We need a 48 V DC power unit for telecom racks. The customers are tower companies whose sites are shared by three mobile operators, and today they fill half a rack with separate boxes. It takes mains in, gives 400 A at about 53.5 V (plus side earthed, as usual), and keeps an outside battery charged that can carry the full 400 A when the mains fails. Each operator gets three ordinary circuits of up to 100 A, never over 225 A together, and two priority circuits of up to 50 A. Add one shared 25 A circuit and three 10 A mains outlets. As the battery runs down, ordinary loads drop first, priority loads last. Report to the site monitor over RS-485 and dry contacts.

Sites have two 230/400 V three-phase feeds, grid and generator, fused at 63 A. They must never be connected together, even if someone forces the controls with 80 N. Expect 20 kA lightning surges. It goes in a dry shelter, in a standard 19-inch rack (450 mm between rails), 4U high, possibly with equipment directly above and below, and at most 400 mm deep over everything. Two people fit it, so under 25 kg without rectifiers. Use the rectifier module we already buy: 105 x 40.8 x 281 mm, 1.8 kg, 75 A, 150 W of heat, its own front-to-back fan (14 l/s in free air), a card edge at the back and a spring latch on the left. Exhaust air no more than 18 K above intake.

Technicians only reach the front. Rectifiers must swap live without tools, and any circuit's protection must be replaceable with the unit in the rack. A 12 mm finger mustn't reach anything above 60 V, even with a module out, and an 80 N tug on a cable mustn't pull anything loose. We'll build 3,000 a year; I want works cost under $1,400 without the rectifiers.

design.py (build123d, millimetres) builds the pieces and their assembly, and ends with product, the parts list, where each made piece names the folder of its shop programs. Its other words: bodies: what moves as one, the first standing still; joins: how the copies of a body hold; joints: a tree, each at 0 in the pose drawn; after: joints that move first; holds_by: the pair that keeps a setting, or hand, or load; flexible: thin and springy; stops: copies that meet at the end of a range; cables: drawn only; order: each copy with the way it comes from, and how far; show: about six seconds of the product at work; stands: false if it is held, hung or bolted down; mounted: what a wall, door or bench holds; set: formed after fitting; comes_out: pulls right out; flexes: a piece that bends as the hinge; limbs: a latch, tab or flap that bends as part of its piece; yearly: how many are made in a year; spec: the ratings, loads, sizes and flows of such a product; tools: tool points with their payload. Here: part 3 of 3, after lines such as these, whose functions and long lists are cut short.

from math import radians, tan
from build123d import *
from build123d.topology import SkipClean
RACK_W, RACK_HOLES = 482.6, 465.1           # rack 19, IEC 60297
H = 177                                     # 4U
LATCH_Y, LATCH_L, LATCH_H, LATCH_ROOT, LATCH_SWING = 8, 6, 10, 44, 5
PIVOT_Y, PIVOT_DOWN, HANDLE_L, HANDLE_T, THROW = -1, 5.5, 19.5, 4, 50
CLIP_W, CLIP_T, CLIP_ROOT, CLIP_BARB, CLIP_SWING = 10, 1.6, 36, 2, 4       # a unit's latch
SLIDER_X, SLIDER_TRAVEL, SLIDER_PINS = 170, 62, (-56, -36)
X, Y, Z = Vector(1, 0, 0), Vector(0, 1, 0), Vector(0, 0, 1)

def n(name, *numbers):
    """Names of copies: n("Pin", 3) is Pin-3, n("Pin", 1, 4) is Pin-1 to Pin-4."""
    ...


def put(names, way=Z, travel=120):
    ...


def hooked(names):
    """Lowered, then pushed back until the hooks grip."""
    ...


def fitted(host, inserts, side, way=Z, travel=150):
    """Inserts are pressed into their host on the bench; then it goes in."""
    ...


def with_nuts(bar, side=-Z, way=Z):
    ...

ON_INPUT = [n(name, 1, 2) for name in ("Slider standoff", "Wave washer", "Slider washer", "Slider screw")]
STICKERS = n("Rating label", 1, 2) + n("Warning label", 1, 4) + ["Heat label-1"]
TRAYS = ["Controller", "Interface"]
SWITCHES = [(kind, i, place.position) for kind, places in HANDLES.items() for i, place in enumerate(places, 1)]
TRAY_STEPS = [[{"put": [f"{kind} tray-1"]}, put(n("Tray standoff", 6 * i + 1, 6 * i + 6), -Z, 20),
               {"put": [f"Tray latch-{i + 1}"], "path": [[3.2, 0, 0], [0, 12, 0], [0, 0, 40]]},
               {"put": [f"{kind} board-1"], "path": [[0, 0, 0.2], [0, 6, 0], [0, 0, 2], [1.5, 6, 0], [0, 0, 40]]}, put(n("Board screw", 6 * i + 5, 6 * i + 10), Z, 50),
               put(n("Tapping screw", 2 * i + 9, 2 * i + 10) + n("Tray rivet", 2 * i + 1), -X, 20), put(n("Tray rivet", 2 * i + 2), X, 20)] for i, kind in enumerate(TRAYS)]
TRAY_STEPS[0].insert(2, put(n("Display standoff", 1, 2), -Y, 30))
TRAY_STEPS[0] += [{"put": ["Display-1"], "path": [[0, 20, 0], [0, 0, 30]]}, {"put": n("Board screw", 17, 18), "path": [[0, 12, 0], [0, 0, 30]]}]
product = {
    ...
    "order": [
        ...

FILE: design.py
        with_nuts("Breaker deck-1")[0], hooked(["@Breaker deck-1"]), put(n("Alarm strip", 1, 3) + ["Link insulator-1"]), put(n("Small nut", 1, 6)),
        put(n("Spacer", 1, 8) + n("Spacer", 13, 14) + ["Common link-1"] + n("Return post", 1, 2)), put(["Short bolt-15", "Small nut-9"]),
        *[step for bar in n("Load comb", 1, 2) + n("Priority comb", 1, 2) + ["Battery comb-1"] for step in with_nuts(bar)],
        *fitted("Battery shunt-1", n("Sense resistor", 7, 8), Z), put(n("Lug", 7, 8) + n("Load contactor", 1, 3)), put(n("Short bolt", 9, 10) + n("Bar bolt", 6, 12) + n("Feed lug", 1, 3)),
        put(n("Bar bolt", 18, 20)), put(n("Spacer", 15, 22) + n("Spacer", 27, 28)), *with_nuts("Return bar-1"),
        put(n("Spring washer", 13, 22)), put(n("Stack screw", 1, 10) + n("Return bolt", 1, 2)),
        put(["Positive riser-1"], Z, 200), put(n("Short bolt", 5, 8), Y, 60), put(n("Bar bolt", 13, 14)),

        *with_nuts("Side-1", X, -X), *with_nuts("Side-2", -X, X), put(["Rear panel-1"], Y, 60),
        put(n("Rivet", 1, 3), -X, 30), put(n("Rivet", 4, 6), X, 30), put(n("Rivet", 7, 9), Y, 30),
        hooked(n("Partition", 3, 4)), put(["Rear cover-1"]), put(["Front cover-1"]), put(n("Tapping screw", 5, 8)),
        *[put(n(name, *numbers), way, 30) for numbers, way in (((1, 11), -X), ((12, 22), X), ((23, 26), -X), ((27, 30), X)) for name in ("Toothed washer", "Cover screw")],
        *[put([f"{kind} {part}-{i}" for part in ("breaker", "toggle", "latch")], -Y) for kind, i, _ in SWITCHES],
        put(["Surge protector-1", "Surge latch-1"], -Y), put(["PE terminal-1", "PE latch-1"], -Y),
        put(ON_INPUT[0], -Y, 40), put(["Interlock slider-1"], -Y, 40), *[put(parts, -Y, 50) for parts in ON_INPUT[1:]],
        put(["Ear-1"], -X, 30), put(["Ear-2"], X, 30), put(n("Ear screw", 1, 4), -X, 40), put(n("Ear screw", 5, 8), X, 40),
        put(["Earth lock nut-1"], -Y, 70), put(["Earth screw-1"], -Y, 70), put(STICKERS, Z, 20),
        *[put([f"Rectifier-{i}", f"Rectifier latch-{i}"], -Y, 320) for i in range(1, 7)],
        *[step for kind, steps in zip(TRAYS, TRAY_STEPS) for step in ({"group": kind, "steps": steps}, put(["@" + kind], -Y, 320))]],
    "show": [{"move": {"load breaker 5 latch": CLIP_SWING}, "seconds": 0.2}, {"move": {"load breaker 5": 80}, "seconds": 0.6}, {"move": {"load breaker 5": 0}, "seconds": 0.6},
             {"move": {"load breaker 5 latch": 0, "interlock": SLIDER_TRAVEL}, "seconds": 0.6}, {"move": {"standby 1": THROW}, "seconds": 0.4},
             {"move": {f"{kind} {i}".lower(): THROW for kind, i, _ in SWITCHES if kind not in ("Main", "Standby")}, "seconds": 0.6},
             {"light": True, "seconds": 0.5}, {"move": {"rectifier 5 latch": LATCH_SWING}, "seconds": 0.3}, {"move": {"rectifier 5": 220}, "seconds": 1.2},
             {"move": {"rectifier 5": 0}, "seconds": 1.2}, {"move": {"rectifier 5 latch": 0}, "seconds": 0.3}],
    "stands": False, "mounted": ["Ear-1", "Ear-2"],
    "spec": {"size": [RACK_W, None, H], "grams": 32000, "ip": 20,
             "volts": 230, "watts": 24000,      # three phases of 230/400 V in, 24 kW out at 53.5 V
             "mates": [["Ear-1", "rack 19 4U"]],
             "swap": {"pull": [0, -1, 0], "grip": "Rectifier-5", "release": "rectifier 5 latch", "tools": False},     # any module; the subrack stays bolted in
             "air": {"in": [0, -1, 0], "watts": 900, "rise": 18},
             "amps": {"Negative riser-1": 450, "Positive riser-1": 450, "Main bar-1": 400, "Return bar-1": 400, "Battery comb-1": 400,
                      "Negative row bar-1": 225, "Positive row bar-1": 225, "Lower return bar-1": 375, "Load comb-1": 250, "Lower comb-1": 250,
                      "Priority comb-1": 125, "Common link-1": 32, "Feed post-1": 375, "Return post-1": 190, "Feed lug-1": 125, "Lug-1": 125}}}
